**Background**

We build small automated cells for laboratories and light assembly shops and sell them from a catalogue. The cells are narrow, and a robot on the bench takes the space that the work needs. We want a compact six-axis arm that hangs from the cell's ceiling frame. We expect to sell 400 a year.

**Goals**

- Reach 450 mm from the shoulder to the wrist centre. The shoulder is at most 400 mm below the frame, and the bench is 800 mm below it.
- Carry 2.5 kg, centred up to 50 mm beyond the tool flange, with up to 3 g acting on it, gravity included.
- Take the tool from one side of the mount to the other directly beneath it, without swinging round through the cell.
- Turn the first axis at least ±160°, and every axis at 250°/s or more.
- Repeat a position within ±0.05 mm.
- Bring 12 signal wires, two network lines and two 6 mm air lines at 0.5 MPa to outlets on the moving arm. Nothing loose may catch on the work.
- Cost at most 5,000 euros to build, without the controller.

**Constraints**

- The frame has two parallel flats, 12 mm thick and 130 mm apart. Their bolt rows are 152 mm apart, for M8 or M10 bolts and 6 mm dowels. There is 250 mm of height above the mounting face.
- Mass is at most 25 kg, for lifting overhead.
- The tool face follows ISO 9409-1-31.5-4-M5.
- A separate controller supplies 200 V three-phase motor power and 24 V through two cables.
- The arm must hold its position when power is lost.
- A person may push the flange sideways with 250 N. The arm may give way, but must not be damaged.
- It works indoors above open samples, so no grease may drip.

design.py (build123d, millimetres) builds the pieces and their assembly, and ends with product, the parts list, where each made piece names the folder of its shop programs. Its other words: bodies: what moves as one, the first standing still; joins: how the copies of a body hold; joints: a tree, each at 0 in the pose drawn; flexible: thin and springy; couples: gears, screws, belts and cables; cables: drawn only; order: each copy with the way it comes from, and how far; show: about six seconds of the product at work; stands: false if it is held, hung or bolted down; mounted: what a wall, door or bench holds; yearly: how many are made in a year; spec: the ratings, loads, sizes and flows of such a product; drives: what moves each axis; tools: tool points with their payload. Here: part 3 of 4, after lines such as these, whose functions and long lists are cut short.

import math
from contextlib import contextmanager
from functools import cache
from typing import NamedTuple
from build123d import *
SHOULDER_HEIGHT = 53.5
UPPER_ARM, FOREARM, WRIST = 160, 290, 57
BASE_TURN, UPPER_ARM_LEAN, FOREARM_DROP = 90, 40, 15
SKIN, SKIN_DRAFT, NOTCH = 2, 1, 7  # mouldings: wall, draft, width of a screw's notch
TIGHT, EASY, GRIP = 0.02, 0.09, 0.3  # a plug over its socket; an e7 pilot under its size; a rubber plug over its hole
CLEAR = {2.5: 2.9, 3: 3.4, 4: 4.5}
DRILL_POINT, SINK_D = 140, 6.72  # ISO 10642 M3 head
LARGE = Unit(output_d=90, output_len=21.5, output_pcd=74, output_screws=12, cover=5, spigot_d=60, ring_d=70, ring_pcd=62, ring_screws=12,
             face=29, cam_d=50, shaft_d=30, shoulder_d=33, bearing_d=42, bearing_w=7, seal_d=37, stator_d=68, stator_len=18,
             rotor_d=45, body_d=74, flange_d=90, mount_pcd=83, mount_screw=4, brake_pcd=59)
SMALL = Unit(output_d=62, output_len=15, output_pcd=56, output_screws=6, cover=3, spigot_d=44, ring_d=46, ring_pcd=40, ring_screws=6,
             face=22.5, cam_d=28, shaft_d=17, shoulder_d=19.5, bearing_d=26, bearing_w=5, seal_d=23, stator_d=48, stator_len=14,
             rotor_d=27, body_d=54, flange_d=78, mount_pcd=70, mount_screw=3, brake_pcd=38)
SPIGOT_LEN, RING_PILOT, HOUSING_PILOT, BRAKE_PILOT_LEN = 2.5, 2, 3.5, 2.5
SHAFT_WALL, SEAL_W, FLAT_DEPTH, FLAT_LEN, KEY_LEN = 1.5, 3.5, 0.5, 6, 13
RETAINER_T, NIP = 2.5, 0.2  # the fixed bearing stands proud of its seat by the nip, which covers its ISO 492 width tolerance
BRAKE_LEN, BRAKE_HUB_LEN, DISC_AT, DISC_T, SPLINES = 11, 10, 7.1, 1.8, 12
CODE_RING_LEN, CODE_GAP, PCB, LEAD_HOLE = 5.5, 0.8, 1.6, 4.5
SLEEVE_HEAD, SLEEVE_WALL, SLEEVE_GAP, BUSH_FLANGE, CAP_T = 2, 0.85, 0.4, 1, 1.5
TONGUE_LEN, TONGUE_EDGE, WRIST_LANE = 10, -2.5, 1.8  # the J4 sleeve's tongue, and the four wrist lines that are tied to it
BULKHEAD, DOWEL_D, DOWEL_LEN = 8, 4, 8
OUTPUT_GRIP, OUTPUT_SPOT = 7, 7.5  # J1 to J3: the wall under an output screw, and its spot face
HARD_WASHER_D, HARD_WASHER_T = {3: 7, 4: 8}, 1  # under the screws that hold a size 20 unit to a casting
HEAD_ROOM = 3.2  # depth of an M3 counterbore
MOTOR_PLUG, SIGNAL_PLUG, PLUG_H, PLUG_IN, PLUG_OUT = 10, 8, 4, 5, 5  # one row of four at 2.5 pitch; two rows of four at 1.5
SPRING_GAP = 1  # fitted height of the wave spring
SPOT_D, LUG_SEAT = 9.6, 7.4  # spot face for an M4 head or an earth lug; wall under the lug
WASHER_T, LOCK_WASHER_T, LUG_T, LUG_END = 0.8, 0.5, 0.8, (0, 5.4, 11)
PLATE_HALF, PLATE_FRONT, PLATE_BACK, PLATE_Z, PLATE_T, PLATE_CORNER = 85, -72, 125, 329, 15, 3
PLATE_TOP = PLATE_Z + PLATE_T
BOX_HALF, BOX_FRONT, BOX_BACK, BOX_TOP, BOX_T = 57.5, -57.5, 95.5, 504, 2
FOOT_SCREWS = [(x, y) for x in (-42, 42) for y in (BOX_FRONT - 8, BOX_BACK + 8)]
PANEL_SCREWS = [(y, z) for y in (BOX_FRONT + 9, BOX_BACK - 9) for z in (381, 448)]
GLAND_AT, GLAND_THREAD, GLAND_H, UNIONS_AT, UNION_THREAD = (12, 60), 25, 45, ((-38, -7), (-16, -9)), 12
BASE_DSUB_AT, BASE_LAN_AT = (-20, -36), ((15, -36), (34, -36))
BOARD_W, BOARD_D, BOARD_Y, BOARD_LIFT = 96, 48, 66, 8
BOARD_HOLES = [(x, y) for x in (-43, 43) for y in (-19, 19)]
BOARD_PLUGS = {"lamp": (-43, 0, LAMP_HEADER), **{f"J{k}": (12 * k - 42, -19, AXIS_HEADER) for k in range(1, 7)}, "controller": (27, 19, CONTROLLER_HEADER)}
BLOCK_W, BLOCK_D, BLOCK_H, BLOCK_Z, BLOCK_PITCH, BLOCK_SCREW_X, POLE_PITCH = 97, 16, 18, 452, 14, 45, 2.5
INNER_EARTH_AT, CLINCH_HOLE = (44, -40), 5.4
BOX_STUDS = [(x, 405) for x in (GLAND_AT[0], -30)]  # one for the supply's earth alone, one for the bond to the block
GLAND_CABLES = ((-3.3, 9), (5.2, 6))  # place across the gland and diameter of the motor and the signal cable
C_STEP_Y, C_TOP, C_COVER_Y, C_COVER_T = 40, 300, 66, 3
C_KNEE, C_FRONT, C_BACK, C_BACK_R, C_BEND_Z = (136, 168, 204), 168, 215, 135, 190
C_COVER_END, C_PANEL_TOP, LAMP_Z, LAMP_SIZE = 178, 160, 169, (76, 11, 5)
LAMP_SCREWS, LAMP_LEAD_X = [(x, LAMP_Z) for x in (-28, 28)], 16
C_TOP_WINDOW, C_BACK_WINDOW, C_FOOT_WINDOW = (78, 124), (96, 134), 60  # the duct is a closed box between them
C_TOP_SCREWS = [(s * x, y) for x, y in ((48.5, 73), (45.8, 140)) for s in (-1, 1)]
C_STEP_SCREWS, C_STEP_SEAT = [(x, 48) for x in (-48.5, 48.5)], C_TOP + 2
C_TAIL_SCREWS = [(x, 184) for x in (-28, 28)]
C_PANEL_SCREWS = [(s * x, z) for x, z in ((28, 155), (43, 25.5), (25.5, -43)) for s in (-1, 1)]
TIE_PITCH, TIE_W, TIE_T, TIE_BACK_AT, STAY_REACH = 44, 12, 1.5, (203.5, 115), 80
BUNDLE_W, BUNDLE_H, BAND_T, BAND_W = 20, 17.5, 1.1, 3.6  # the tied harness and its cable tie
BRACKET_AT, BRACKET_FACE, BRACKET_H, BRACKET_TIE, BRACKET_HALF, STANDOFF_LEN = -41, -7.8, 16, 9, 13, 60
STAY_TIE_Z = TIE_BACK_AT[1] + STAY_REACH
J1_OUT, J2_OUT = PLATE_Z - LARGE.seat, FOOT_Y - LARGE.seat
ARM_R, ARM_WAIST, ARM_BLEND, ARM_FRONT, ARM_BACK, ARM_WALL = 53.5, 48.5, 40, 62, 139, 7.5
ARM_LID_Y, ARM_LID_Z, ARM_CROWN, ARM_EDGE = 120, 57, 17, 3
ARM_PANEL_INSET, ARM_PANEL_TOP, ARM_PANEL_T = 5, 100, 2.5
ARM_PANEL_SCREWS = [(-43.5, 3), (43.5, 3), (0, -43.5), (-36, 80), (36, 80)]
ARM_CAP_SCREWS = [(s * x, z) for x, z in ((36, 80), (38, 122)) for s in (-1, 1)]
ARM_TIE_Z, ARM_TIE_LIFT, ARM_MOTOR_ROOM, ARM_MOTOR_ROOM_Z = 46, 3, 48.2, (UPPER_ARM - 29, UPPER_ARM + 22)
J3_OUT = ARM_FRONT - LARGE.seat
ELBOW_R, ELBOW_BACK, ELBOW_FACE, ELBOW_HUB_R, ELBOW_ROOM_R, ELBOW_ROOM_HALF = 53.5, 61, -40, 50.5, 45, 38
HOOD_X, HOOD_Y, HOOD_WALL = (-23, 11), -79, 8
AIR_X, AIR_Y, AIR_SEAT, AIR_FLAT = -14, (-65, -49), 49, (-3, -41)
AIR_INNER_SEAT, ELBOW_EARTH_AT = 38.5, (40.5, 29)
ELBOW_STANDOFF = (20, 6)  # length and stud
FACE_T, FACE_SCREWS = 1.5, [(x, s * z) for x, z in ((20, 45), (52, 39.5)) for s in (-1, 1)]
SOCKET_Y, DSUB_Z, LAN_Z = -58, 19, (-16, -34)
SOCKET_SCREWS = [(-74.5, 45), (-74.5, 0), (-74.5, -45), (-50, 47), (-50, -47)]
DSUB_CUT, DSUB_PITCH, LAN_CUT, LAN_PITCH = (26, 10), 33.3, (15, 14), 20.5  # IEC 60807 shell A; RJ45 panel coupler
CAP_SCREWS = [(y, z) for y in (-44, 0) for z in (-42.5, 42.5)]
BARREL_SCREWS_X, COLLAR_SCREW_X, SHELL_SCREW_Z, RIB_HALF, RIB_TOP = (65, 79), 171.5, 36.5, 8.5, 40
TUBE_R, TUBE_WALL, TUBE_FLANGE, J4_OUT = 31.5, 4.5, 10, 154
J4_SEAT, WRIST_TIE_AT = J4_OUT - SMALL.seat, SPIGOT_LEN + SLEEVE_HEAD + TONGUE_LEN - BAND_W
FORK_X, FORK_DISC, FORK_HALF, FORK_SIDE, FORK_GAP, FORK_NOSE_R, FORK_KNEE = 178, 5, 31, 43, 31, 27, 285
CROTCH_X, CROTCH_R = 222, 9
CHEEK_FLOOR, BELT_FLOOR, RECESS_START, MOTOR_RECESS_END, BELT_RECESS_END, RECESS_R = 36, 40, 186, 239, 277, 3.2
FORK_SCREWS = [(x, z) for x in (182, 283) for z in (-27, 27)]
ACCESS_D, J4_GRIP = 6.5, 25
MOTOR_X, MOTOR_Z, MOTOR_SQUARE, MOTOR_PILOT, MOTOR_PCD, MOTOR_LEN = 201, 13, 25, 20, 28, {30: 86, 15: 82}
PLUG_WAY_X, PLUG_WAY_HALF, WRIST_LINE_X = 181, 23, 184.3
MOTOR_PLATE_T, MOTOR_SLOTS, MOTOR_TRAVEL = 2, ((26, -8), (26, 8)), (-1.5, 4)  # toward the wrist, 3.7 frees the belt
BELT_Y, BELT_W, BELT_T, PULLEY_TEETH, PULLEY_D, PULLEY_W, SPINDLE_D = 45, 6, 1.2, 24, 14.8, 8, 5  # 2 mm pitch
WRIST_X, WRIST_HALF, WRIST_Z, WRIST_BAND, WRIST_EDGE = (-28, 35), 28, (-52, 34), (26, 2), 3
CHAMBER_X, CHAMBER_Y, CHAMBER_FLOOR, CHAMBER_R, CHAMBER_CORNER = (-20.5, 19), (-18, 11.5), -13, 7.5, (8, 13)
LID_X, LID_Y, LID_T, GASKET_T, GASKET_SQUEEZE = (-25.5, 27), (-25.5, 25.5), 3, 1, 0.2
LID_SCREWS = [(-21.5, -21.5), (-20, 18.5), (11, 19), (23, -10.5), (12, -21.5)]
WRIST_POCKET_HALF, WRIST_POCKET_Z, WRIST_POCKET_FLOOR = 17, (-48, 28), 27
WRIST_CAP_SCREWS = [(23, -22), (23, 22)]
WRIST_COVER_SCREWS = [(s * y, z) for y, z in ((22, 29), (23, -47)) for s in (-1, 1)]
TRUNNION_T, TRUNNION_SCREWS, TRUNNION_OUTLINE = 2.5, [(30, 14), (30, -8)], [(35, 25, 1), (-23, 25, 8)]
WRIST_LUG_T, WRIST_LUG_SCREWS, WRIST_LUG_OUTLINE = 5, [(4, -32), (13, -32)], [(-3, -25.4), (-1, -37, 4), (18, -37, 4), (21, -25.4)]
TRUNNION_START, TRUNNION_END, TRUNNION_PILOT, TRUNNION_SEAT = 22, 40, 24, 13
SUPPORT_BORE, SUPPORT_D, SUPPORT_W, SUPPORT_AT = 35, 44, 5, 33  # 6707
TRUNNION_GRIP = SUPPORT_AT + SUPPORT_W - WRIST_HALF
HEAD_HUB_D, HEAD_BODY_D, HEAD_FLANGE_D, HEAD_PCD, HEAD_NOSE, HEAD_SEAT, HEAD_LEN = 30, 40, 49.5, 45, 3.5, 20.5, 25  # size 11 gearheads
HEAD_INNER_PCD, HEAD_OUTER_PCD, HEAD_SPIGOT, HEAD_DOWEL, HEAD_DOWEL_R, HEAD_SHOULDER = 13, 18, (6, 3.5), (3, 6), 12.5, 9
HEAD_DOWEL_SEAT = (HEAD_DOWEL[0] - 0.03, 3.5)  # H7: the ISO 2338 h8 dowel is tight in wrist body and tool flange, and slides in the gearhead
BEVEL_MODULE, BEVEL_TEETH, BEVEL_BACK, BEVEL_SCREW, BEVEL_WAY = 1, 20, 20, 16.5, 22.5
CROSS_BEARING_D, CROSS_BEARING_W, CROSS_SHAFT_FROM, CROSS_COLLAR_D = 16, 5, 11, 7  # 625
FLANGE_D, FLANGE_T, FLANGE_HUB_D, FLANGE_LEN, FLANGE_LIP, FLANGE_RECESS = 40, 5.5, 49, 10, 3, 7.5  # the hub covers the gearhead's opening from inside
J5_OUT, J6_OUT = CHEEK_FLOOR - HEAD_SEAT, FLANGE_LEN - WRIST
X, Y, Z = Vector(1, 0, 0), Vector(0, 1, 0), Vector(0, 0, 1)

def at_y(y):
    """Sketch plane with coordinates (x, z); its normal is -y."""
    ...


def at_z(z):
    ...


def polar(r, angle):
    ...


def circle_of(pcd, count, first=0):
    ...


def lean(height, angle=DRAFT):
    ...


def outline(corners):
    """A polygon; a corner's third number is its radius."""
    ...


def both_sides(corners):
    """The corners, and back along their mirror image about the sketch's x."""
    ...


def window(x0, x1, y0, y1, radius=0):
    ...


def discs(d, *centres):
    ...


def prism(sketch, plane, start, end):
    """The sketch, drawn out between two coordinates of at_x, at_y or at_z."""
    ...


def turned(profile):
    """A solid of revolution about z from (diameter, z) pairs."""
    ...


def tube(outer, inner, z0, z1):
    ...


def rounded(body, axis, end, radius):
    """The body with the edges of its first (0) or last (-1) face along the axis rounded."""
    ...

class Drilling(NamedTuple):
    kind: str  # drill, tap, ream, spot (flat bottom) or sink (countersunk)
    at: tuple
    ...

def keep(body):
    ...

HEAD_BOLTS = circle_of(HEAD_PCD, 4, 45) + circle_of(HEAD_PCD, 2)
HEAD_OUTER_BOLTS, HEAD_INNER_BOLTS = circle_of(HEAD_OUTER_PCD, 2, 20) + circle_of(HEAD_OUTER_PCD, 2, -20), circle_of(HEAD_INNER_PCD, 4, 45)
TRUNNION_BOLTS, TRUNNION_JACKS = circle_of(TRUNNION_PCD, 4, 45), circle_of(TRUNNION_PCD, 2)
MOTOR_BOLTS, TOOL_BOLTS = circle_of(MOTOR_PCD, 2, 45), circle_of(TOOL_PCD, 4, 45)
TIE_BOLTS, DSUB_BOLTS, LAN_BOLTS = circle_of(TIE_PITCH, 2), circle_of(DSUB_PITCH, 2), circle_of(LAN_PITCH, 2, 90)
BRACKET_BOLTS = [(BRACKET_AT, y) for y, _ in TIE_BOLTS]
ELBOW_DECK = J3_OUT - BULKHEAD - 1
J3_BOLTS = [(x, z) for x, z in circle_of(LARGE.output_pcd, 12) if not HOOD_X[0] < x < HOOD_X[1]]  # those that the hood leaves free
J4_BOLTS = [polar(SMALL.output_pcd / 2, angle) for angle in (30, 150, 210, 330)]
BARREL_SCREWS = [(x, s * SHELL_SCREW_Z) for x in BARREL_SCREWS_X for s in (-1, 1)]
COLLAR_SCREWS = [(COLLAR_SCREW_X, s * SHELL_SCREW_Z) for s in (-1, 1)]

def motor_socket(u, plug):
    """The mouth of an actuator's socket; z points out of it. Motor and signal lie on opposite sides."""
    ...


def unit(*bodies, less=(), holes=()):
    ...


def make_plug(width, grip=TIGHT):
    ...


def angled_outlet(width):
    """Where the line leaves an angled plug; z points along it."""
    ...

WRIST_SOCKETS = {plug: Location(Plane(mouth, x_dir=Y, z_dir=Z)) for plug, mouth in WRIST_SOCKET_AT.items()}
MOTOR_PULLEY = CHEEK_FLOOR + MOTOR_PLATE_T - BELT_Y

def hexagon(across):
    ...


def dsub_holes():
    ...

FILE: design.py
@cache
def make_dsub_socket():
    """z = 0 is the back of the panel."""
    def shell(inset):
        return outline([(s * (w - inset), h - math.copysign(inset, h), 2 - inset) for s, w, h in ((1, 12.8, 4), (-1, 12.8, 4), (-1, 11.4, -4), (1, 11.4, -4))])
    return unit(prism(window(-19.6, 19.6, -6.3, 6.3, 1), at_z, -1, 0), prism(shell(0), at_z, -8, 6), prism(discs(5.5, *DSUB_BOLTS), at_z, -4, 0),
                less=[prism(shell(0.7), at_z, 2, 6)], holes=dsub_holes())


def lan_holes():
    return [Drilling("tap", (x, y, 0), -Z, 2, 4) for x, y in LAN_BOLTS]


@cache
def make_lan_socket():
    w, h = (size / 2 - 0.2 for size in LAN_CUT)
    return unit(prism(window(-w, w, -h, h), at_z, -17, 5), prism(window(-4, 4, -12.4, 12.4, 1), at_z, -4, 0),
                less=[prism(window(-5.9, 5.9, -3, 4.5), at_z, -9, 5), prism(window(-3, 3, -5.5, 0), at_z, -9, 5)], holes=lan_holes())


@cache
def make_jack_post():
    return unit(prism(hexagon(4.8), at_z, 0, 4.5), prism(discs(3), at_z, -5.5, 0), less=[prism(discs(2.3), at_z, 1, 4.5)])


@cache
def make_gland():
    return unit(prism(discs(GLAND_THREAD), at_z, -10, 20), prism(hexagon(33), at_z, 0, 6), prism(hexagon(32), at_z, 14, 32),
                turned([(0, 32), (31.5, 32), (31.5, GLAND_H, 6), (0, GLAND_H)]),
                less=[prism(discs(17), at_z, -10, 30), *(prism(discs(d, (x, 0)), at_z, 30, GLAND_H) for x, d in GLAND_CABLES)])


@cache
def make_lock_nut(d):
    return unit(prism(hexagon({25: 32, 12: 17}[d]), at_z, -4, 0), less=[prism(discs(d), at_z, -4, 0)])


@cache
def make_air_union():
    return unit(prism(discs(UNION_THREAD), at_z, -14, 11), prism(hexagon(17), at_z, 0, 4), prism(discs(9), at_z, -17, 14), prism(discs(12.5), at_z, 13, 15),
                less=[prism(discs(6.1), at_z, -17, 15)])


@cache
def make_air_elbow():
    barrel = Plane((0, 0, 18.5), x_dir=Z, z_dir=X)
    return unit(prism(discs(5), at_z, -4, 0), prism(hexagon(8), at_z, 0, 7), prism(discs(10), at_z, 7, 18),
                barrel * turned([(0, -7), (13, -7, 3), (13, 12), (9, 12), (9, 14), (13, 14), (13, 16), (0, 16)]),
                less=[prism(discs(2.5), at_z, -4, 18), barrel * prism(discs(6.1), at_z, -2, 16)])


@cache
def make_air_stud():
    return unit(prism(discs(5), at_z, -5, 0), prism(hexagon(9), at_z, 0, 4), prism(discs(8.9), at_z, 4, 13),
                less=[prism(discs(2.5), at_z, -5, 13), prism(discs(6.1), at_z, 2, 13)])


@cache
def make_lamp():
    w, h, t = LAMP_SIZE
    return unit(rounded(prism(window(-w / 2, w / 2, LAMP_Z - h / 2, LAMP_Z + h / 2, 2), at_z, 0, t), Axis.Z, -1, 1), less=[prism(discs(CLEAR[3], *LAMP_SCREWS), at_z, 0, t)])


BLOCK_Y, BLOCK_TOP, BLOCK_UNDER = BOX_BACK - BOX_T - BLOCK_D / 2, BLOCK_Z + BLOCK_H / 2, BLOCK_Z - BLOCK_H / 2
BLOCK_SOCKETS = [Location(Plane(((2.5 - k) * BLOCK_PITCH, BOX_BACK - BOX_T - BLOCK_D, BLOCK_Z), x_dir=X, z_dir=-Y)) for k in range(6)]
POLES = [(k - 1.5) * POLE_PITCH for k in range(4)]  # U, V, W and earth across a motor plug
BLOCK_POLES = [[at.position.X + pole for pole in POLES] for at in BLOCK_SOCKETS]
INLET_DEPTH = 4


def terminal_block_holes():
    return [Drilling("tap", (s * BLOCK_SCREW_X, BOX_BACK - BOX_T, BLOCK_Z), -Y, 3, 8) for s in (-1, 1)]


@cache
def make_terminal_block():
    """Each pole runs from a spring clamp on top to its pin in a socket. The earth poles are bridged, and have a second clamp below."""
    inlets = [prism(discs(1.6, *((x, BLOCK_Y) for poles in BLOCK_POLES for x in poles)), at_z, BLOCK_TOP - INLET_DEPTH, BLOCK_TOP),
              prism(discs(2.6, *((poles[-1], BLOCK_Y) for poles in BLOCK_POLES)), at_z, BLOCK_UNDER, BLOCK_UNDER + INLET_DEPTH)]
    return unit(prism(window(-BLOCK_W / 2, BLOCK_W / 2, BLOCK_UNDER, BLOCK_TOP, 1), at_y, BOX_BACK - BOX_T - BLOCK_D, BOX_BACK - BOX_T),
                less=[*inlets, *(at * make_plug(MOTOR_PLUG, 0) for at in BLOCK_SOCKETS)], holes=terminal_block_holes())


@cache
def make_earth_lug():
    """A ring terminal with its barrel bent up."""
    return unit(tube(8, 4.3, 0, LUG_T), prism(window(-1.4, 1.4, 3.7, 4.5), at_z, 0, 7), prism(discs(3.4, LUG_END[:2]), at_z, 5, LUG_END[2]))


@cache
def make_lead_bush(u=LARGE):
    """Lines the way through housing and brake; beyond it the leads spread to the socket's row of pins."""
    return tube(LEAD_HOLE + GRIP, 3.2, u.rear, u.back + BRAKE_LEN)


@cache
def make_washer():
    return tube(9, 4.3, 0, WASHER_T)


@cache
def make_nut():
    with BuildPart() as nut:
        extrude(hexagon(7), 3.2)
        keep(turned([(4, 0), (6.6, 0), (8.2, 0.45), (8.2, 2.75), (6.6, 3.2), (4, 3.2)]))
    return nut.part


@cache
def make_clinch_nut():
    return turned([(4, -0.9), (CLINCH_HOLE, -0.9), (CLINCH_HOLE, 0), (7.9, 0), (7.9, 2), (4, 2)])


@cache
def make_clinch_stud():
    return turned([(0, 0), (4, 0), (4, 9.5), (3.1, 10), (0, 10)])


@cache
def make_lock_washer():
    return unit(tube(8, 4.3, 0, LOCK_WASHER_T), less=[prism(discs(1.4, *circle_of(7.8, 8)), at_z, 0, LOCK_WASHER_T)])


@cache
def make_plate_spacer():
    return tube(8, 4.3, 0, ARM_TIE_LIFT)


def band(inside, x, y):
    """A cable tie about z, drawn tight round the sketch, with its head at x, y."""
    with BuildSketch() as ring:
        add(inside)
        offset(amount=BAND_T)
        add(inside, mode=Mode.SUBTRACT)
    return unit(prism(ring.sketch, at_z, -BAND_W / 2, BAND_W / 2), prism(window(x - 2, x + 2, y - 2, y + 2, 0.5), at_z, -3, 3))


@cache
def make_cable_tie():
    """Round the harness on the -x side of a plate, and round the plate."""
    half = BUNDLE_W / 2
    return band(outline(both_sides([(-BUNDLE_H, half, 5), (TIE_T, half)])), -BUNDLE_H / 2, half + 2)


@cache
def make_wrist_tie():
    """Round the four wrist lines and the J4 sleeve's tongue."""
    top = 2 * WRIST_LANE
    with BuildSketch() as inside:
        Circle(SMALL.sleeve_d / 2)
        add(window(top, 20, -20, 20), mode=Mode.SUBTRACT)
    return band(inside.sketch, top + 2, 0)


@cache
def make_standoff(length=STANDOFF_LEN, stud=7):
    return unit(prism(hexagon(7), at_z, 0, length), prism(discs(4), at_z, -stud, 0), holes=standoff_holes(length))


def standoff_holes(length=STANDOFF_LEN):
    return [Drilling("tap", (0, 0, length), -Z, 4, 9)]


@cache
def make_board_spacer():
    return tube(6, 3.2, 0, BOARD_LIFT)


@cache
def make_blanking_plug(d):
    return unit(prism(discs(d + GRIP), at_z, -4, 0), less=[prism(discs(d - 2), at_z, -4, -1)])


@cache
def make_dowel(d, length):
    c = d / 10
    return turned([(0, 0), (d - 2 * c, 0), (d, c), (d, length - c), (d - 2 * c, length), (0, length)])


@cache
def make_screw(standard, d, length):
    c = 0.12 * d
    if standard == "ISO4762":
        head, key = {2: (3.8, 1.5), 2.5: (4.5, 2), 3: (5.5, 2.5), 4: (7, 3)}[d]
        top = [(d, 0), (head, 0), (head, 0.9 * d), (0.9 * head, d), (0, d)]
    elif standard == "ISO7380":
        key = {3: 2, 4: 2.5}[d]
        top = [(d, 0), (1.9 * d, 0), (1.9 * d, 0.08 * d), (1.6 * d, 0.36 * d, d), (0.85 * d, 0.55 * d), (0, 0.55 * d)]
    elif standard == "ISO10642":
        key, top = 2, [(d, (d - SINK_D) / 2), (SINK_D, 0), (0, 0)]
    else:
        key, top = 1.5, [(d, 0), (0, 0)]
    height = top[-1][1]
    return unit(turned([(0, -length), (d - 2 * c, -length), (d, c - length), *top]), less=[prism(hexagon(key), at_z, height - 0.6 * key, height)])


@cache
def make_washer_screw(d, length):
    """A cap screw with its captive washer."""
    return unit(make_screw("ISO4762", d, length), prism(discs(HARD_WASHER_D[d]), at_z, -HARD_WASHER_T, 0))


# ======================================================================== where each copy stands, and the order of assembly
SHOULDER = Pos(0, 0, SHOULDER_HEIGHT)
FRAME = {"base": SHOULDER * Rot(0, 0, BASE_TURN), "c-arm": SHOULDER, "upper arm": SHOULDER * Rot(0, UPPER_ARM_LEAN, 0)}
FRAME["elbow"] = FRAME["fork"] = FRAME["upper arm"] * Pos(0, 0, UPPER_ARM) * Rot(0, FOREARM_DROP - UPPER_ARM_LEAN, 0)
FRAME["wrist"] = FRAME["flange"] = FRAME["fork"] * Pos(FOREARM, 0, 0) * Rot(0, -FOREARM_DROP, 0)
# Every screw of a drive, a link or the bevel chamber is class 12.9 and goes in with thread locker; output faces are degreased.
# The output screws of J1 to J3 take 2.4 N m, or 4.4 kN: 150 MPa under the washer on castings in temper T6.
# Their friction alone carries 293 N m at J1 and J2, and 195 N m at J3; that of a unit's six M4, at 3.8 N m or 5.3 kN, carries 198 N m.
# "glue" is epoxy at stators and magnets, and elsewhere a medium retaining compound that lets go with a puller.
# All ball bearings are sealed on both sides. The bevel chamber's pilots, dowel and screw heads take liquid gasket.
PLACES, BODIES, JOINS, STEPS = {}, {"base": []}, [], [[]]
JOINTS, COUPLES, DRIVES, CABLES, LUGS = [], [], [], [], {}


def on(link, origin=(0, 0, 0), z=Z, x=X):
    """A place given in a link's frame."""
    return FRAME[link] * Location(Plane(origin, x_dir=x, z_dir=z))


def point(place, local=(0, 0, 0)):
    return [round(v, 4) for v in (place * Pos(local)).position]


def heading(place, local=Z):
    return [round(v, 6) for v in (place * Pos(local)).position - place.position]


def copy(piece, body, place):
    PLACES.setdefault(piece, []).append(place)
    name = f"{piece}-{len(PLACES[piece])}"
    BODIES.setdefault(body, []).append(name)
    return name


def step(names, place, way=Z, travel=40):
    """way: the direction that the copies come from, or a list of moves from their place outward."""
    route = {"path": [heading(place, move) for move in way]} if isinstance(way, list) else {"from": heading(place, way), "travel": travel}
    STEPS[-1].append({"put": list(names), **route})


def put(piece, body, place, way=Z, travel=40, join=None):
    """One copy, brought in along its own direction way; join is (the other copy, how)."""
    name = copy(piece, body, place)
    step([name], place, way, travel)
    if join:
        JOINS.append([name, *join])
    return name


def screws(piece, body, place, points, z=0, down=True, travel=30):
    """A pattern on the plane z of a place, driven toward its -z, or with down=False toward +z."""
    names = [copy(piece, body, place * Pos(x, y, z) * Rot(0 if down else 180, 0, 0)) for x, y in points]
    step(names, place, Z if down else -Z, travel)
    return names


def set_screw(body, place, shaft_d, z=0):
    put("Set screw M3x4", body, place * Pos(0, shaft_d / 2 - FLAT_DEPTH + 4, z) * Rot(-90, 0, 0), travel=6)


@contextmanager
def aside(name, place, way=Z, travel=60):
    """What is put together on the bench, and then brought in as one."""
    STEPS.append([])
    yield
    STEPS[-2].append({"group": name, "steps": STEPS[-1]})
    STEPS.pop()
    step(["@" + name], place, way, travel)


def bearing(size, turning, standing, place, way, travel=40):
    rings = copy(f"Bearing {size} inner", turning, place), copy(f"Bearing {size} outer", standing, place)
    step(rings, place, way, travel)
    return rings


def hinge(name, fixed, moving, place, span=None, way=Z):
    JOINTS.append({"name": name, "type": "hinge", "on": fixed, "moves": moving, "at": point(place), "axis": heading(place, way), **({"range": span} if span else {})})


def tie(piece, body, place, other):
    name = copy(piece, body, place)
    STEPS[-1].append({"put": [name], "in_place": "tied"})
    JOINS.append([name, other, "tie"])


def actuator(joint, u, ratio, fixed, output, at, out, **rating):
    """One actuator unit from its parts. at: its place on the fixed link; out: that of its output on the next. Gives its two sockets."""
    size, number, rotor = ("", 6806, f"{joint} rotor") if u is LARGE else ("J4 ", 6803, f"{joint} rotor")
    gear = "J3 " if joint == "J3" else size

    def named(piece, prefix=size):
        return prefix + piece if prefix else piece[0].upper() + piece[1:]

    put(named("motor flange"), fixed, at)
    front = bearing(number, rotor, fixed, at * Pos(0, 0, u.front - u.bearing_w), Z)[0]
    put(named("bearing retainer"), fixed, at * Pos(0, 0, u.front))
    screws("Countersunk screw M3x6", fixed, at, u.retainer_bolts, u.front + RETAINER_T)
    with aside(f"{joint} rotor set", at):  # pressed in while a tube backs the front bearing's inner ring
        shaft = put(named("rotor shaft"), rotor, at)
        magnets = put(named("magnet rotor"), rotor, at, travel=60, join=(shaft, "glue"))
        rear = bearing(number, rotor, fixed, at * Pos(0, 0, u.rear), Z)[0]
    JOINS.extend([[front, shaft, "press"], [rear, shaft, "press"]])
    cam = put(named("wave generator", gear), rotor, at, -Z, join=(shaft, "glue"))
    set_screw(rotor, at, u.shaft_d, u.cam_screw)  # finger-tight on the thin shaft: it sets the place, the bond carries the torque
    with aside(f"{joint} reducer", at, -Z):
        hat = copy(named("flexspline", gear), output, out)
        step([copy(named("circular spline", gear), fixed, at), hat], at)
        put(named("shaft seal"), output, out, join=(hat, "press"))
        put(named("O-ring"), fixed, at * Pos(0, 0, u.face - 0.4))
        put("Dowel 4x8", output, out * Pos(0, u.dowel_r, -DOWEL_LEN / 2), -Z, join=(hat, "press"))
    screws("Cap screw M3x12", fixed, at, u.ring_bolts, u.front - HEAD_ROOM)
    with aside(f"{joint} stator set", at):
        housing = put(named("motor housing"), fixed, at)
        put(named("wave spring"), fixed, at * Pos(0, 0, u.rear + u.bearing_w), -Z)
        stator = put(named("stator"), fixed, at, -Z, join=(housing, "glue"))
    screws("Cap screw M3x12", fixed, at, u.housing_bolts, u.seat - HEAD_ROOM)
    put(named("brake hub"), rotor, at, join=(shaft, "glue"))  # the bond takes out the play; should it fail, the flat still drives
    brake = copy(named("brake"), fixed, at)
    step([brake, copy(named("brake disc"), rotor, at)], at)
    put(named("encoder ring"), rotor, at, join=(shaft, "glue"))
    put(named("lead bush"), fixed, at * Pos(u.brake_pcd / 2, 0, 0), join=(brake, "press"))
    board = put(named("encoder board"), fixed, at)
    put(named("sleeve bush"), fixed, at)
    with aside(f"{joint} cap", at, travel=30):
        cap = put(named("encoder cap"), fixed, at)
        socket = put("Motor socket", fixed, at * motor_socket(u, MOTOR_PLUG), travel=10, join=(cap, "press"))
    screws("Cap screw M3x25", fixed, at, u.brake_bolts, u.cap)
    put(named("cable sleeve"), output, out, -Z, 100)
    screws("Button screw M3x6", output, out, u.sleeve_bolts, -SPIGOT_LEN - SLEEVE_HEAD, down=False)

    hinge(rotor, fixed, rotor, at * Pos(0, 0, u.front))
    COUPLES.append({"follows": rotor, "drive": joint, "ratio": -ratio, "between": [cam, hat], "unit": True})
    DRIVES.append({"joint": joint, "by": [stator, magnets], "brake": True, **rating})
    r = u.brake_pcd / 2
    for finish, pin, (y, x) in zip(CORES, POLES, sorted(circle_of(1.8, 4))):
        cable(CORE_D, finish, (fixed, at, [(r, pin, u.end), (r, pin, u.end - 1.6), (r + x, y, u.back + BRAKE_LEN + 1.6), (r + x, y, u.stator + u.stator_len)]))
    for y in (-1, 1):  # the brake's pair
        cable(1, "yellow rubber", (fixed, at, [(-r, y, u.back + BRAKE_LEN), (-r, y, u.end - PCB)]))
    return [(at * motor_socket(u, MOTOR_PLUG), socket), (at * motor_socket(u, SIGNAL_PLUG), board)]


def plug_in(body, sockets, plugs=("Plug", "Signal plug")):
    """The motor plug and the signal plug of an axis; each socket is (its mouth, its copy)."""
    for piece, (mouth, socket) in zip(plugs, sockets):
        put(piece, body, mouth, travel=PLUG_IN + 1, join=(socket, "press"))


def stations(radius, *runs):
    """Body, point and direction along a way. Each run is (body, frame, corners); the corners are rounded."""
    found = []
    for body, frame, corners in runs:
        corners = [(frame * Pos(c)).position for c in corners]
        ways = [(b - a).normalized() for a, b in zip(corners, corners[1:])]
        found.append((body, corners[0], ways[0]))
        for corner, a, b in zip(corners[1:], ways, ways[1:]):
            turn, inward = a.get_angle(b), (b - a * a.dot(b)).normalized()
            centre, steps = corner - a * lean(radius, turn / 2) + inward * radius, math.ceil(turn / ARC_STEP)
            for cos, sin in (polar(1, turn * k / steps) for k in range(steps + 1)):
                found.append((body, centre + (a * sin - inward * cos) * radius, a * cos + inward * sin))
        found.append((body, corners[-1], ways[-1]))
    return found


def at_rest(d, *runs):
    """The stations of a line where no joint flexes it; its bends have more than three diameters."""
    return stations(max(3.2 * d, 16 * (d >= 4)), *runs)


def lay(d, finish, *stretches):
    """One cable from stretches of stations, each of which begins where the last one ends."""
    through = [station for stretch in stretches for station in stretch[:-1]] + stretches[-1][-1:]
    CABLES.append({"d": d, "finish": finish, "through": [[body, point(Pos(at)), heading(Pos(at), way)] for body, at, way in through]})


def cable(d, finish, *runs):
    lay(d, finish, at_rest(d, *runs))


def earth(name, body, seat, on_stud=False):
    """A lug and toothed washer on a face masked from paint, under a screw or nut of their own. LUGS keeps the end of the barrel."""
    lug = seat * Pos(0, 0, LOCK_WASHER_T)
    put("Lock washer", body, seat, travel=20)
    put("Earth lug", body, lug, travel=20)
    put("Nut M4" if on_stud else "Cap screw M4x8", body, lug * Pos(0, 0, LUG_T), travel=20)
    LUGS[name] = lug * Pos(LUG_END)


def into(link, end, lead):
    """The last two corners, in the link's frame, of a line that runs against the z of the place end."""
    return [(FRAME[link].inverse() * end * Pos(0, 0, d)).position for d in (lead, 0)]


# The controller bars those pairs of J2 and J3 angles that would bring the forearm against the C.
J3_BEND, J5_BEND = FOREARM_DROP - UPPER_ARM_LEAN - 90, 90 - FOREARM_DROP
J1_AT, J1_TO = on("base", (0, 0, J1_OUT)), on("c-arm", (0, 0, J1_OUT))
J2_AT, J2_TO = on("c-arm", (0, J2_OUT, 0), Y, -X), on("upper arm", (0, J2_OUT, 0), Y, -X)
J3_AT, J3_TO = on("upper arm", (0, J3_OUT, UPPER_ARM), Y), on("elbow", (0, J3_OUT, 0), Y) * Rot(0, 0, 15)
J4_AT = on("elbow", (J4_OUT, 0, 0), -X, Z)
J5_AT, J5_TO = on("fork", (FOREARM, J5_OUT, 0), Y, Z), on("wrist", (0, J5_OUT, 0), Y, -X)
J6_AT = on("wrist", (0, 0, J6_OUT))
CROSS_AT = on("wrist", z=-Y) * Rot(0, 0, 180 / BEVEL_TEETH)
WRIST_MOTOR_AT = {s: on("fork", (MOTOR_X, s * (CHEEK_FLOOR + MOTOR_PLATE_T), s * MOTOR_Z), -s * Y) for s in (1, -1)}
hinge("J1", "base", "c-arm", J1_AT, [BASE_TURN - 180, BASE_TURN + 180])
hinge("J2", "c-arm", "upper arm", J2_AT, [-180 - UPPER_ARM_LEAN, 180 - UPPER_ARM_LEAN])
hinge("J3", "upper arm", "elbow", J3_AT, [-180 - J3_BEND, 180 - J3_BEND])
hinge("J4", "elbow", "fork", J4_AT, [-195, 195])
hinge("J5", "fork", "wrist", J5_AT, [-130 - J5_BEND, 130 - J5_BEND])
hinge("J6", "wrist", "flange", J6_AT, [-360, 360])

def fit_main_axes():
    put("Mounting plate", "base", on("base"))
    with aside("J1 unit", J1_AT, -Z, 80):
        sockets = actuator("J1", LARGE, 120, "base", "c-arm", J1_AT, J1_TO, rated=46, peak=113, speed=297)
    screws("Cap screw M4x30", "base", J1_AT, LARGE.mount_bolts, LARGE.seat + PLATE_T, travel=50)
    plug_in("base", sockets)
    with aside("C-arm with its step screws", on("c-arm"), -Z):
        put("C-arm", "c-arm", on("c-arm"))
        screws("Button screw M3x6", "c-arm", on("c-arm"), C_STEP_SCREWS, C_STEP_SEAT)
    screws("Washer screw M3x12", "c-arm", J1_TO, LARGE.output_bolts, -OUTPUT_GRIP - HARD_WASHER_T, down=False, travel=60)

    with aside("J2 unit", J2_AT, -Z, 70):
        sockets = actuator("J2", LARGE, 120, "c-arm", "upper arm", J2_AT, J2_TO, rated=46, peak=113, speed=297)
    screws("Washer screw M4x25", "c-arm", J2_AT, LARGE.mount_bolts, LARGE.seat + BULKHEAD + HARD_WASHER_T, travel=100)
    plug_in("c-arm", sockets)
    earth_seat = Pos(0, LARGE.earth_r, LARGE.seat + LUG_SEAT) * Rot(0, 0, -90)
    earth("c-arm", "c-arm", J2_AT * earth_seat)
    put("Upper arm", "upper arm", on("upper arm"), -Y, 60)
    screws("Washer screw M3x12", "upper arm", J2_TO, LARGE.output_bolts, -OUTPUT_GRIP - HARD_WASHER_T, down=False, travel=50)

    with aside("J3 unit", J3_AT, -Z, 70):
        sockets = actuator("J3", LARGE, 100, "upper arm", "elbow", J3_AT, J3_TO, rated=38, peak=107, speed=356)
    screws("Washer screw M4x25", "upper arm", J3_AT, LARGE.mount_bolts, LARGE.seat + BULKHEAD + HARD_WASHER_T, travel=80)
    plug_in("upper arm", sockets)
    earth("upper arm", "upper arm", J3_AT * earth_seat)
    put("Elbow housing", "elbow", on("elbow"), -Y, 60)
    screws("Washer screw M3x12", "elbow", on("elbow", z=-Y), J3_BOLTS, OUTPUT_GRIP + HARD_WASHER_T - J3_OUT, travel=110)

    with aside("J4 unit", J4_AT, -Z, 70):
        sockets = actuator("J4", SMALL, 100, "elbow", "fork", J4_AT, J4_AT, rated=5, peak=11, speed=356)
    screws("Cap screw M3x25", "elbow", J4_AT, SMALL.mount_bolts, SMALL.face - RING_PILOT, down=False, travel=50)
    plug_in("elbow", sockets)  # through the opening of the connector plate
    earth("elbow", "elbow", on("elbow", (ELBOW_EARTH_AT[0], J3_OUT - LUG_SEAT, ELBOW_EARTH_AT[1]), -Y, Z))
    tie("Wrist tie", "fork", J4_AT * Pos(0, 0, -WRIST_TIE_AT), "J4 cable sleeve-1")
    put("Fork", "fork", on("fork"), X)
    screws("Cap screw M3x30", "fork", on("fork", z=X, x=Y), J4_BOLTS, J4_OUT + J4_GRIP, travel=80)
    for plug in screws("Blanking plug", "fork", on("fork", z=X, x=Y), J4_BOLTS, CROTCH_X - 0.3):
        JOINS.append([plug, "Fork-1", "press"])


def gearhead_dowel(body, out, driven):
    """Pressed into the bare driven piece on an anvil, so that no pressing force passes the gearhead's bearing."""
    put("Dowel 3x6", body, out * Pos(0, HEAD_DOWEL_R, -HEAD_DOWEL_SEAT[1]), join=(driven, "press"))


def gearhead(joint, fixed, output, at, out):
    """A wrist reducer. Gives the body of its input shaft."""
    fast = f"{joint} input"
    case, hub, shaft = copy("Gearhead case", fixed, at), copy("Gearhead output", output, out), copy("Gearhead input", fast, at)
    step([case, hub, shaft], at)
    hinge(fast, fixed, fast, at * Pos(0, 0, HEAD_LEN))
    COUPLES.append({"follows": fast, "drive": joint, "ratio": -100, "between": [shaft, hub], "unit": True})
    return fast


def fit_wrist():
    """Three bench units go into the fork, each in one straight move: wrist, J5 gearhead, and trunnion with support bearing and cross shaft."""
    near, side = on("wrist", z=-Y), on("wrist", (0, -WRIST_HALF, 0), -Y)
    with aside("wrist unit", on("wrist"), X, 90):
        wrist = put("Wrist body", "wrist", on("wrist"))
        gearhead_dowel("wrist", J5_TO, wrist)
        with aside("J6 gearhead", J6_AT, -Z):
            fast = gearhead("J6", "wrist", "flange", J6_AT, J6_AT)
            put("Bevel spacer", fast, on("wrist", z=-Z), -Z)
            wheel = put("Bevel gear", fast, on("wrist", z=-Z, x=-X), -Z)
            set_screw(fast, J6_AT, SPINDLE_D, -BEVEL_SCREW - J6_OUT)
        screws("Cap screw M2.5x10", "wrist", J6_AT, HEAD_BOLTS, HEAD_SEAT, down=False, travel=40)
        with aside("tool flange with its dowel", J6_AT, -Z, 40):
            flange = put("Tool flange", "flange", on("flange", (0, 0, -WRIST)))
            gearhead_dowel("flange", J6_AT, flange)
        screws("Cap screw M3x8", "flange", on("flange"), HEAD_INNER_BOLTS, FLANGE_RECESS - WRIST, down=False)
        put("Trunnion plate", "wrist", side)
        screws("Countersunk screw M3x8", "wrist", side, TRUNNION_SCREWS, TRUNNION_T)
        put("Wrist lug", "wrist", side)
        screws("Cap screw M3x8", "wrist", side, WRIST_LUG_SCREWS, WRIST_LUG_T - HEAD_ROOM)

    with aside("J5 gearhead", J5_AT):
        fast = gearhead("J5", "fork", "wrist", J5_AT, J5_TO)
        far_pulley = put("Pulley", fast, J5_AT * Pos(0, 0, BELT_Y - J5_OUT))
        set_screw(fast, J5_AT, SPINDLE_D, BELT_Y - J5_OUT)
    screws("Cap screw M2.5x10", "fork", J5_AT, HEAD_BOLTS, HEAD_LEN)
    screws("Cap screw M3x10", "wrist", J5_TO, HEAD_OUTER_BOLTS, CHAMBER_Y[1] - J5_OUT, down=False, travel=70)  # through the trunnion's seat

    with aside("trunnion unit", near):
        trunnion = put("Trunnion", "wrist", near)
        JOINS.append([bearing(6707, "wrist", "fork", near * Pos(0, 0, SUPPORT_AT), Z)[0], trunnion, "press"])
        put("Cross shaft spring", "wrist", near * Pos(0, 0, TRUNNION_END - CROSS_BEARING_W - SPRING_GAP))
        for z, way in ((TRUNNION_END - CROSS_BEARING_W, Z), (TRUNNION_START, -Z)):
            bearing(625, "cross shaft", "wrist", CROSS_AT * Pos(0, 0, z), way)
        put("Cross shaft", "cross shaft", CROSS_AT)
        put("Bevel spacer", "cross shaft", CROSS_AT, -Z)
        pinion = put("Bevel gear", "cross shaft", CROSS_AT, -Z)
        set_screw("cross shaft", CROSS_AT, SPINDLE_D, BEVEL_SCREW)
        near_pulley = put("Pulley", "cross shaft", CROSS_AT * Pos(0, 0, BELT_Y))
        set_screw("cross shaft", CROSS_AT, SPINDLE_D, BELT_Y)
    screws("Cap screw M2.5x16", "wrist", side, TRUNNION_BOLTS, TRUNNION_GRIP)
    hinge("cross shaft", "wrist", "cross shaft", CROSS_AT * Pos(0, 0, TRUNNION_END - CROSS_BEARING_W))
    COUPLES.append({"follows": "cross shaft", "drive": "J6 input", "ratio": 1, "between": [pinion, wheel]})
    put("Chamber gasket", "wrist", on("wrist", (0, 0, WRIST_Z[1])))
    lid = on("wrist", (0, 0, WRIST_Z[1] + GASKET_T - GASKET_SQUEEZE))
    put("Chamber lid", "wrist", lid)
    screws("Cap screw M3x10", "wrist", lid, LID_SCREWS, LID_T)
    port = on("wrist", (WRIST_POCKET_FLOOR, 0, 0), X, Y)
    put("Sealing washer", "wrist", port)
    put("Cap screw M4x8", "wrist", port * Pos(0, 0, WASHER_T))

    for joint, s, driven, pulley, rating in (("J5", 1, "J5 input", far_pulley, {"rated": 5, "peak": 11}),
                                             ("J6", -1, "cross shaft", near_pulley, {"rated": 3.1, "peak": 9, "with": "J5"})):
        at, rotor = WRIST_MOTOR_AT[s], f"{joint} rotor"
        with aside(f"{joint} motor unit", at, [MOTOR_TRAVEL[1] / 2 * X, -100 * Z]):
            motor = copy(f"{joint} motor", "fork", at), copy(f"{joint} motor rotor", rotor, at)
            step(motor, at)
            put("Motor plate", "fork", at, -Z)
            screws("Button screw M3x6", "fork", at, MOTOR_BOLTS, down=False)
            small = put("Pulley", rotor, at * Pos(0, 0, MOTOR_PULLEY), -Z)
            set_screw(rotor, at, SPINDLE_D, MOTOR_PULLEY)
        screws("Washer M4", "fork", at, MOTOR_SLOTS, down=False)
        screws("Button screw M4x8", "fork", at, MOTOR_SLOTS, -WASHER_T, down=False)
        belt = copy("Belt", "fork", on("fork", ((MOTOR_X + FOREARM) / 2, s * BELT_Y, s * MOTOR_Z / 2), s * Y, (FOREARM - MOTOR_X, 0, -s * MOTOR_Z)))
        STEPS[-1].append({"put": [belt], "in_place": "wound"})  # an endless belt, laid on while the motor plate is loose
        hinge(rotor, "fork", rotor, at, way=-Z)
        COUPLES.append({"follows": rotor, "drive": driven, "between": [small, pulley], "belt": belt})
        DRIVES.append({"joint": joint, "by": list(motor), "speed": 360, "brake": True, **rating})
    for joint, at in zip(("J5", "J6"), WRIST_MOTOR_AT.values()):  # pushed straight in from the open cheek, the lower plug first
        plug_in("fork", [(at * WRIST_SOCKETS[plug], f"{joint} motor-1") for plug in (SIGNAL_PLUG, MOTOR_PLUG)], ("Angled signal plug", "Angled plug"))


def fit_sockets(body, back, t, dsub, lans):
    """The user sockets, screwed behind a panel; back is the panel's inner face."""
    put("D-sub socket", body, back * Pos(*dsub), -Z, 15)
    screws("Jack post", body, back * Pos(*dsub), DSUB_BOLTS, t, travel=12)
    for lan in lans:
        put("LAN socket", body, back * Pos(*lan), -Z, 15)
        screws("Cap screw M2x5", body, back * Pos(*lan), LAN_BOLTS, t, travel=12)


def fit_bracket(body, foot, screw):
    bracket = put("Cable bracket", body, foot, travel=10)
    screws(screw, body, foot, BRACKET_BOLTS, TIE_T)
    tie("Cable tie", body, foot * Pos(BRACKET_FACE, 0, BRACKET_TIE) * Rot(0, 0, 180), bracket)


def fit_plate(body, at, screw):
    plate = put("Cable plate", body, at)
    screws(screw, body, at, TIE_BOLTS, TIE_T)
    tie("Cable tie", body, at * Location(Plane((0, 0, TIE_T), x_dir=-Z, z_dir=-Y)), plate)


def fit_base():
    base, board = on("base"), on("base", (0, BOARD_Y, PLATE_TOP + BOARD_LIFT))
    screws("Board spacer", "base", board, BOARD_HOLES, -BOARD_LIFT)
    with aside("board", board, travel=40):
        bare = put("Brake board", "base", board)
        headers = [put(f"{kind.name} header", "base", board * Pos(x, y, PCB), travel=10, join=(bare, "solder")) for x, y, kind in BOARD_PLUGS.values()]
    screws("Cap screw M3x16", "base", board, BOARD_HOLES, PCB)
    earth("plate", "base", on("base", (*INNER_EARTH_AT, PLATE_TOP)))
    screws("Standoff", "base", base, BRACKET_BOLTS, PLATE_TOP)
    fit_bracket("base", on("base", (0, 0, PLATE_TOP + STANDOFF_LEN)), "Cap screw M4x8")
    with aside("box", base, Z, 100):
        box = put("Base box", "base", base)
        for nut in screws("Clinch nut", "base", on("base", z=X, x=Y), PANEL_SCREWS, BOX_HALF - 2 * BOX_T, down=False):
            JOINS.append([nut, box, "press"])
        for name, (x, z) in zip(("supply", "box"), BOX_STUDS):
            stud = on("base", (x, BOX_BACK, z), -Y)
            put("Earth stud", "base", stud, -Z, join=(box, "press"))
            earth(name, "base", stud * Pos(0, 0, BOX_T), on_stud=True)
        for piece, nut, at in (("Gland", "Gland nut", GLAND_AT), *(("Air union", "Union nut", at) for at in UNIONS_AT)):
            put(piece, "base", on("base", (*at, BOX_TOP), x=-Y if piece == "Gland" else X))
            put(nut, "base", on("base", (*at, BOX_TOP - BOX_T)), -Z)
        fit_sockets("base", on("base", (0, 0, BOX_TOP - BOX_T)), BOX_T, BASE_DSUB_AT, BASE_LAN_AT)
        block = put("Terminal block", "base", base, -Y)
        screws("Button screw M3x8", "base", on("base", (0, BOX_BACK, BLOCK_Z), Y), circle_of(2 * BLOCK_SCREW_X, 2))
    screws("Cap screw M4x8", "base", base, FOOT_SCREWS, PLATE_TOP + BOX_T)
    for header, (x, y, kind) in zip(headers, BOARD_PLUGS.values()):  # through the service opening, the farthest first
        put(f"{kind.name} plug", "base", board * Pos(x, y, PCB), [15 * Z, 5 * Z - y * Y, 2 * BOX_HALF * X], join=(header, "press"))
    for socket in BLOCK_SOCKETS:
        put("Plug", "base", base * socket, travel=12, join=(block, "press"))
    panel = on("base", (BOX_HALF - BOX_T, 0, 0), X, Y)
    put("Service panel", "base", panel)
    screws("Button screw M4x8", "base", panel, PANEL_SCREWS, BOX_T)


def fit_covers():
    deck = on("upper arm", (0, J2_OUT - BULKHEAD, ARM_TIE_Z), -Y)
    screws("Plate spacer", "upper arm", deck, TIE_BOLTS)
    fit_plate("upper arm", deck * Pos(0, 0, ARM_TIE_LIFT), "Cap screw M4x10")
    ledges = on("c-arm", (0, *TIE_BACK_AT), Y, -X)
    with aside("stay with its tie", ledges, [(C_FOOT_WINDOW - 10 - STAY_TIE_Z) * Y, 40 * Z]):  # tied to the harness in the open foot, and slid up the column
        tie("Cable tie", "c-arm", ledges * Location(Plane((0, STAY_REACH, 0), x_dir=Z, z_dir=Y)), put("Cable stay", "c-arm", ledges))
    screws("Cap screw M4x8", "c-arm", ledges, TIE_BOLTS, TIE_T)
    back = on("c-arm", (0, C_BACK, 0), Y, -X)
    put("Lamp", "c-arm", back)
    screws("Button screw M3x10", "c-arm", back, LAMP_SCREWS, LAMP_SIZE[2])
    put("C-arm cover", "c-arm", on("c-arm"), (Y + Z).normalized())
    screws("Button screw M3x8", "c-arm", on("c-arm"), C_TOP_SCREWS, C_TOP + C_COVER_T, travel=12)
    put("C-arm panel", "c-arm", back)
    screws("Button screw M3x8", "c-arm", back, C_TAIL_SCREWS + C_PANEL_SCREWS, C_COVER_T)

    floor = on("elbow", (0, ELBOW_DECK, 0), -Y)
    screws("Elbow standoff", "elbow", floor, BRACKET_BOLTS)
    fit_plate("elbow", floor * Pos(BRACKET_AT, 0, ELBOW_STANDOFF[0]) * Rot(0, 0, 90), "Cap screw M4x8")
    for y in AIR_Y:
        put("Air stud", "elbow", on("elbow", (AIR_X, y, AIR_INNER_SEAT), -Z), travel=10)
        put("Air elbow", "elbow", on("elbow", (AIR_X, y, AIR_SEAT)), travel=15)
    sockets = on("elbow", (HOOD_X[1], 0, 0), X, Z)
    with aside("connector plate", on("elbow"), X, 25):
        put("Connector plate", "elbow", on("elbow"))
        fit_sockets("elbow", sockets, FACE_T, (DSUB_Z, -SOCKET_Y), [(z, -SOCKET_Y) for z in LAN_Z])
    screws("Button screw M3x6", "elbow", sockets, [(z, -y) for y, z in SOCKET_SCREWS], FACE_T)
    screws("Black screw M4x8", "elbow", on("elbow", z=-Y), FACE_SCREWS, FACE_T - ELBOW_FACE)

    covers = [("Upper arm cap", "upper arm", on("upper arm", (0, ARM_LID_Y, 0), Y), [(x, -z) for x, z in ARM_CAP_SCREWS], 0),
              ("Elbow cap", "elbow", on("elbow", (HOOD_X[0], 0, 0), -X, Y), CAP_SCREWS, 0),
              ("Wrist cap", "wrist", on("wrist", (0, 0, WRIST_Z[1])), WRIST_CAP_SCREWS, 0),
              ("Wrist cover", "wrist", on("wrist", (WRIST_X[1], 0, 0), X, Y), WRIST_COVER_SCREWS, 0)]
    for s in (-1, 1):
        covers += [("Barrel shell", "elbow", on("elbow", z=s * Y), BARREL_SCREWS, RIB_HALF), ("Collar shell", "fork", on("fork", z=s * Y), COLLAR_SCREWS, RIB_HALF),
                   ("Fork cover", "fork", on("fork", (0, s * FORK_SIDE, 0), s * Y), FORK_SCREWS, 0)]
    for piece, body, at, points, floor in covers:
        put(piece, body, at, [2 * Z, -UPPER_ARM * Y] if body == "upper arm" else Z, 45)
        screws("Cap screw M3x8", body, at, points, floor + SKIN)
    front = on("upper arm", (0, ARM_FRONT + ARM_PANEL_T, 0), -Y)
    put("Upper arm panel", "upper arm", front, travel=10)
    screws("Countersunk screw M3x8", "upper arm", front, ARM_PANEL_SCREWS, ARM_PANEL_T, travel=12)


# ---- The harness. Each line has a diameter, a finish and its lane (x and y across the bundle) in the sleeves, which it fills to 49% at J1 and 37% at J4.
# Lines that cross a joint are torsion-rated robot cable, for +-360 degrees in 0.5 m: class 6 strands, ETFE cores, PTFE slip wrap,
# spiral screens, PUR jacket. The air tubes are soft PU. They lie side by side and dry, with no grease, common sheath or tape.
# Each link has one tie. From tie to tie the lines are free, have a slack loop, and are untwisted at the middle of the joint's range.
# Each axis line is made and tested with its plugs, which pass the sleeves one at a time; marks on the lines give the places of the ties.
AXIS_LINE, CORE_D, CORES = 3.5, 1.2, ("red rubber", "white rubber", "black rubber", "green rubber")  # U, V, W, earth
EARTH_D, BOND_D = 3, 2.5  # over the insulation: 2.5 mm2 from the supply, and fine-stranded 1.5 mm2 to each lug
BOND_LANES = {"c-arm": (-6.8, -7.1), "upper arm": (0, -7.3), "elbow": (8.5, -4.7)}
LINES = {"air 1": (6, "blue rubber", -3.05, 0), "air 2": (6, "white rubber", 3.05, 0), "user": (5, "grey rubber", 0, 4.7),
         "LAN 1": (5, "purple rubber", -5.1, 5.2), "LAN 2": (5, "purple rubber", 5.1, 5.2), "lamp": (2.5, "yellow rubber", 6.8, -7.1)}
AXIS_LANES = {"J2": ((-8, 2), (8, 2)), "J3": ((7.9, -1.6), (-7.9, -1.6)), "J4": ((5.4, -4.3), (-5.4, -4.3)),
              "J5": ((3.8, -7.7), (-3.8, -7.7)), "J6": ((-1.8, -4.7), (1.8, -4.7))}  # motor line, signal line
WRIST_MIDDLE = sum(v for _, v in AXIS_LANES["J5"] + AXIS_LANES["J6"]) / 4
BASE_FAN, BOARD_TOP = 436, PLATE_TOP + BOARD_LIFT + PCB  # above the bracket the lines part
FLEX_R, WRIST_FLEX_R, ARC_STEP = 25, 15.5, 32  # bends of a bundle's middle, which leave each line over 3 diameters; degrees from station to station

# The middle of the bundle at each tie: x and y across, z along it toward the wrist
TIES = {"base": Plane((0, 0, PLATE_TOP + STANDOFF_LEN + BRACKET_TIE), -Y, -Z),
        "c-arm": Plane((0, 194, STAY_TIE_Z), X, -Z),
        "upper arm": Plane((0, 75.5, ARM_TIE_Z), X, Z),
        "elbow": Plane((BRACKET_AT, ELBOW_DECK - ELBOW_STANDOFF[0] - TIE_T + BRACKET_FACE, 0), Z, -X),
        "fork": Plane((J4_OUT + WRIST_TIE_AT, 0, 0), -Z, X)}
# The slack loops lie in the C-arm's top, its column, the upper arm and the elbow: the straight lead at that link's tie, and the corners
LOOPS = {"J1": (21, [(0, 0, 260), (34, 22, 261), (28, 169, 268)]),
         "J2": (12, [(25, 188, 160), (-27, 188, 66), (0, 200, 43), (0, 212, 0)]),
         "J3": (13, [(-43, 78, 95), (-6, 107, 101), (42, 123, 103), (0, 128, UPPER_ARM)]),
         "J4": (14, [(-61, -60, 29), (-24, -33, 34), (-8, -35, -45), (16, -36, -35), (47, 0, 0)])}
# A line leaves the bundle at its last tie: the straight lead there, the corners, and the straight lead at its end
BRANCHES = {"J2 motor": (16, [(-14, 199, 108)], 13),
            "J2 signal": (6, [(25, 192, 176), (31, 197, 161), (10, 198, 112)], 14),
            "J3 motor": (4, [(32, 114, 124), (34, 131, 144)], 12),
            "J3 signal": (5, [(-29, 79, 75), (-32, 127, 137)], 18),
            "J4 motor": (19, [(-48, -19, 28)], 8),
            "J4 signal": (16, [(-49, -21, -29)], 8),
            "c-arm": (70, [(-6, 199, 87)], 16),
            "upper arm": (6, [(1, 65, 62)], 14),
            "elbow": (10, [(-48, -24, 25)], 8),
            "lamp": (3, [(LAMP_LEAD_X, 201, 176)], 9),
            "air 1": (30, [(-49, -59, -34)], 9),
            "air 2": (31, [(-51, -60, -22)], 26),
            "user": (28, [(-50, -31, -43)], 18),
            "LAN 1": (25, [(-51, -40, -28)], 5),
            "LAN 2": (10, [(-70, -38, 5)], 18)}


def run(link, corners):
    return link, FRAME[link], corners


def from_tie(link, lead, u=0, v=0):
    return [TIES[link].from_local_coords((u, v, along)) for along in (0, lead)]


def twist_zone(radius, first, second):
    """A bundle's two runs from tie to tie. Gives its untwisted sections as (body, plane, length so far), and its twist in the pose."""
    across, last = (Vector(heading(frame, TIES[link].x_dir)) for link, frame, _ in (first, second))
    (body, at, way), *others = stations(radius, first, second)
    sections = [(body, Plane(at, across, way), 0)]
    for body, at, way in others:
        _, before, length = sections[-1]
        across -= (before.z_dir + way) * (across.dot(way) / (1 + before.z_dir.dot(way)))
        sections.append((body, Plane(at, across, way), length + (at - before.origin).length))
    return sections, math.degrees(math.atan2(last.dot(way.cross(across)), last.dot(across)))


def twist_zones():
    """By the link in which each one ends."""
    (j1_lead, j1), (j2_lead, j2), (j3_lead, j3), (j4_lead, j4) = LOOPS.values()
    enter, leave, arm_y, elbow_y = LARGE.end - 10, 5, TIES["upper arm"].origin.Y, TIES["elbow"].origin.Y
    return {"c-arm": twist_zone(FLEX_R, run("base", [TIES["base"].origin, (0, 0, J1_OUT + enter)]),
                                run("c-arm", [(0, 0, J1_OUT + leave), *j1, *from_tie("c-arm", -j1_lead)[::-1]])),
            "upper arm": twist_zone(FLEX_R, run("c-arm", [*from_tie("c-arm", j2_lead), *j2, (0, J2_OUT + enter, 0)]),
                                    run("upper arm", [(0, J2_OUT + leave, 0), (0, arm_y, 0), TIES["upper arm"].origin])),
            "elbow": twist_zone(FLEX_R, run("upper arm", [*from_tie("upper arm", j3_lead), *j3, (0, J3_OUT + enter, UPPER_ARM)]),
                                run("elbow", [(0, J3_OUT + leave, 0), (0, elbow_y, 0), TIES["elbow"].origin])),
            "fork": twist_zone(WRIST_FLEX_R, run("elbow", [*from_tie("elbow", j4_lead, 0, WRIST_MIDDLE), *j4, (J4_OUT - SMALL.end + 10, 0, 0)]),
                               run("fork", [TIES["fork"].origin - 15 * X, TIES["fork"].origin]))}


ZONES = twist_zones()


def lane(link, first, last):
    """The stations of one line in the zone that ends in link, from its lane at one tie to that at the next. The twist is even along it."""
    sections, twist = ZONES[link]
    first, drift, total = Vector(first), Vector(last) - Vector(first), sections[-1][2]
    found = []
    for body, plane, length in sections:
        angle = twist * length / total
        place = (first + drift * (length / total)).rotate(Axis.Z, angle)
        slope = (drift.rotate(Axis.Z, angle) + Z.cross(place) * math.radians(twist)) / total
        found.append((body, plane.from_local_coords(place), (plane.from_local_coords(Z + slope) - plane.origin).normalized()))
    return found


def trunk(d, start, rise, u, v, link):
    """A line's stretches as far as the tie in link. It comes from start, and joins the bundle at the height rise."""
    links, above = list(ZONES), from_tie("base", TIES["base"].origin.Z - rise, u, v)[::-1]
    return [at_rest(d, run("base", [*start, *above])), *(lane(k, (u, v), (u, v)) for k in links[:links.index(link) + 1])]


def lay_branch(name, d, finish, start, rise, u, v, link, end):
    """A line that leaves the bundle in link, and runs against the z of the place end."""
    lead, corners, last = BRANCHES[name]
    lay(d, finish, *trunk(d, start, rise, u, v, link), at_rest(d, run(link, [*from_tie(link, lead, u, v), *corners, *into(link, end, last)])))


def plugged(link, socket, lead):
    return into(link, socket * Pos(0, 0, PLUG_OUT), lead)


def from_board(header, rise):
    x, y, kind = BOARD_PLUGS[header]
    return [(x, y + BOARD_Y, BOARD_TOP + kind.mated), (x, y + BOARD_Y, rise)]

def lay_axis_lines():
    sockets = dict(zip(("J1", "J5", "J4", "J6", "J3", "J2"), BLOCK_SOCKETS))
    units = {"J2": ("c-arm", J2_AT, LARGE), "J3": ("upper arm", J3_AT, LARGE), "J4": ("elbow", J4_AT, SMALL)}
    for k, (kind, plug, finish, rise) in enumerate((("motor", MOTOR_PLUG, "orange rubber", BLOCK_Z), ("signal", SIGNAL_PLUG, "grey rubber", BASE_FAN))):
        def start(joint, height):
            return plugged("base", FRAME["base"] * sockets[joint], 12)[::-1] if plug == MOTOR_PLUG else from_board(joint, height)

        end = plugged("base", J1_AT * motor_socket(LARGE, plug), 12)
        cable(AXIS_LINE, finish, run("base", [*start("J1", end[0].Z), *end]))
        for joint, lanes in AXIS_LANES.items():
            u, v = lanes[k]
            if joint in units:
                link, at, size = units[joint]
                lay_branch(f"{joint} {kind}", AXIS_LINE, finish, start(joint, rise), rise + u / 2, u, v, link, at * motor_socket(size, plug) * Pos(0, 0, PLUG_OUT))
            else:
                s = 1 if joint == "J5" else -1
                side, reach, knee = ((-1, 24.5, 21), (1, 11.5, 30))[k]  # the motor line runs round the outside of the signal line
                x, y, z = WRIST_LINE_X, -s * WRIST_LANE, s * side * WRIST_LANE
                lead, end = into("fork", WRIST_MOTOR_AT[s] * WRIST_SOCKETS[plug] * angled_outlet(plug), reach)
                lay(AXIS_LINE, finish, *trunk(AXIS_LINE, start(joint, rise), rise + u / 2, u, v, "elbow"), lane("fork", (u, v - WRIST_MIDDLE), (-z, y)),
                    at_rest(AXIS_LINE, run("fork", [(TIES["fork"].origin.X, y, z), (x, y, z), (x, -s * knee, lead.Z), (x, lead.Y, lead.Z), end])))


def lay_user_lines():
    lid = BOX_TOP - BOX_T
    inlets = {"air 1": (*UNIONS_AT[0], BOX_TOP - 17), "air 2": (*UNIONS_AT[1], BOX_TOP - 17), "user": (*BASE_DSUB_AT, lid - 8),
              "LAN 1": (*BASE_LAN_AT[0], lid - 17), "LAN 2": (*BASE_LAN_AT[1], lid - 17)}
    outlets = [*(on("elbow", (AIR_X, y, AIR_INNER_SEAT - 13), -Z) for y in AIR_Y),
               *(on("elbow", (HOOD_X[1] - deep, SOCKET_Y, z), -X, Y) for z, deep in zip((DSUB_Z, *LAN_Z), (8, 17, 17)))]
    for (name, (x, y, z)), end in zip(inlets.items(), outlets):
        d, finish, u, v = LINES[name]
        lay_branch(name, d, finish, [(x, y, z), (x, y, z - 12)], BASE_FAN, u, v, "elbow", end)
    (d, finish, u, v), rise, beside = LINES["lamp"], BASE_FAN - 5, BLOCK_POLES[1][-1]
    lay_branch("lamp", d, finish, [*from_board("lamp", rise), (beside, BOARD_Y, rise), (beside + 1, -u, rise)], rise, u, v,
               "c-arm", on("c-arm", (LAMP_LEAD_X, C_BACK, LAMP_Z), -Y))


def lay_bonds():
    """From the lower clamps of the block's earth bridge, one unbroken lead each to plate, box, C-arm, upper arm and elbow."""
    def from_block(socket, z):
        return [(BLOCK_POLES[socket][-1], BLOCK_Y, height) for height in (BLOCK_UNDER + INLET_DEPTH, z)]

    lead, end = into("base", LUGS["plate"], 32)
    cable(BOND_D, CORES[-1], run("base", [*from_block(3, BASE_FAN - 18), (0, 35, BASE_FAN - 18), lead, end]))
    lead, end = into("base", LUGS["box"], 10)
    cable(BOND_D, CORES[-1], run("base", [*from_block(5, BASE_FAN), lead + 13 * Z, lead, end]))
    for k, (link, (u, v)) in enumerate(BOND_LANES.items()):
        rise, beside = BASE_FAN - 8 - 3 * k, BLOCK_POLES[1][-1]
        lay_branch(link, BOND_D, CORES[-1], [*from_block(k, rise), (beside, 48, rise), (beside + 1, -u, rise)], rise, u, v, link, LUGS[link])
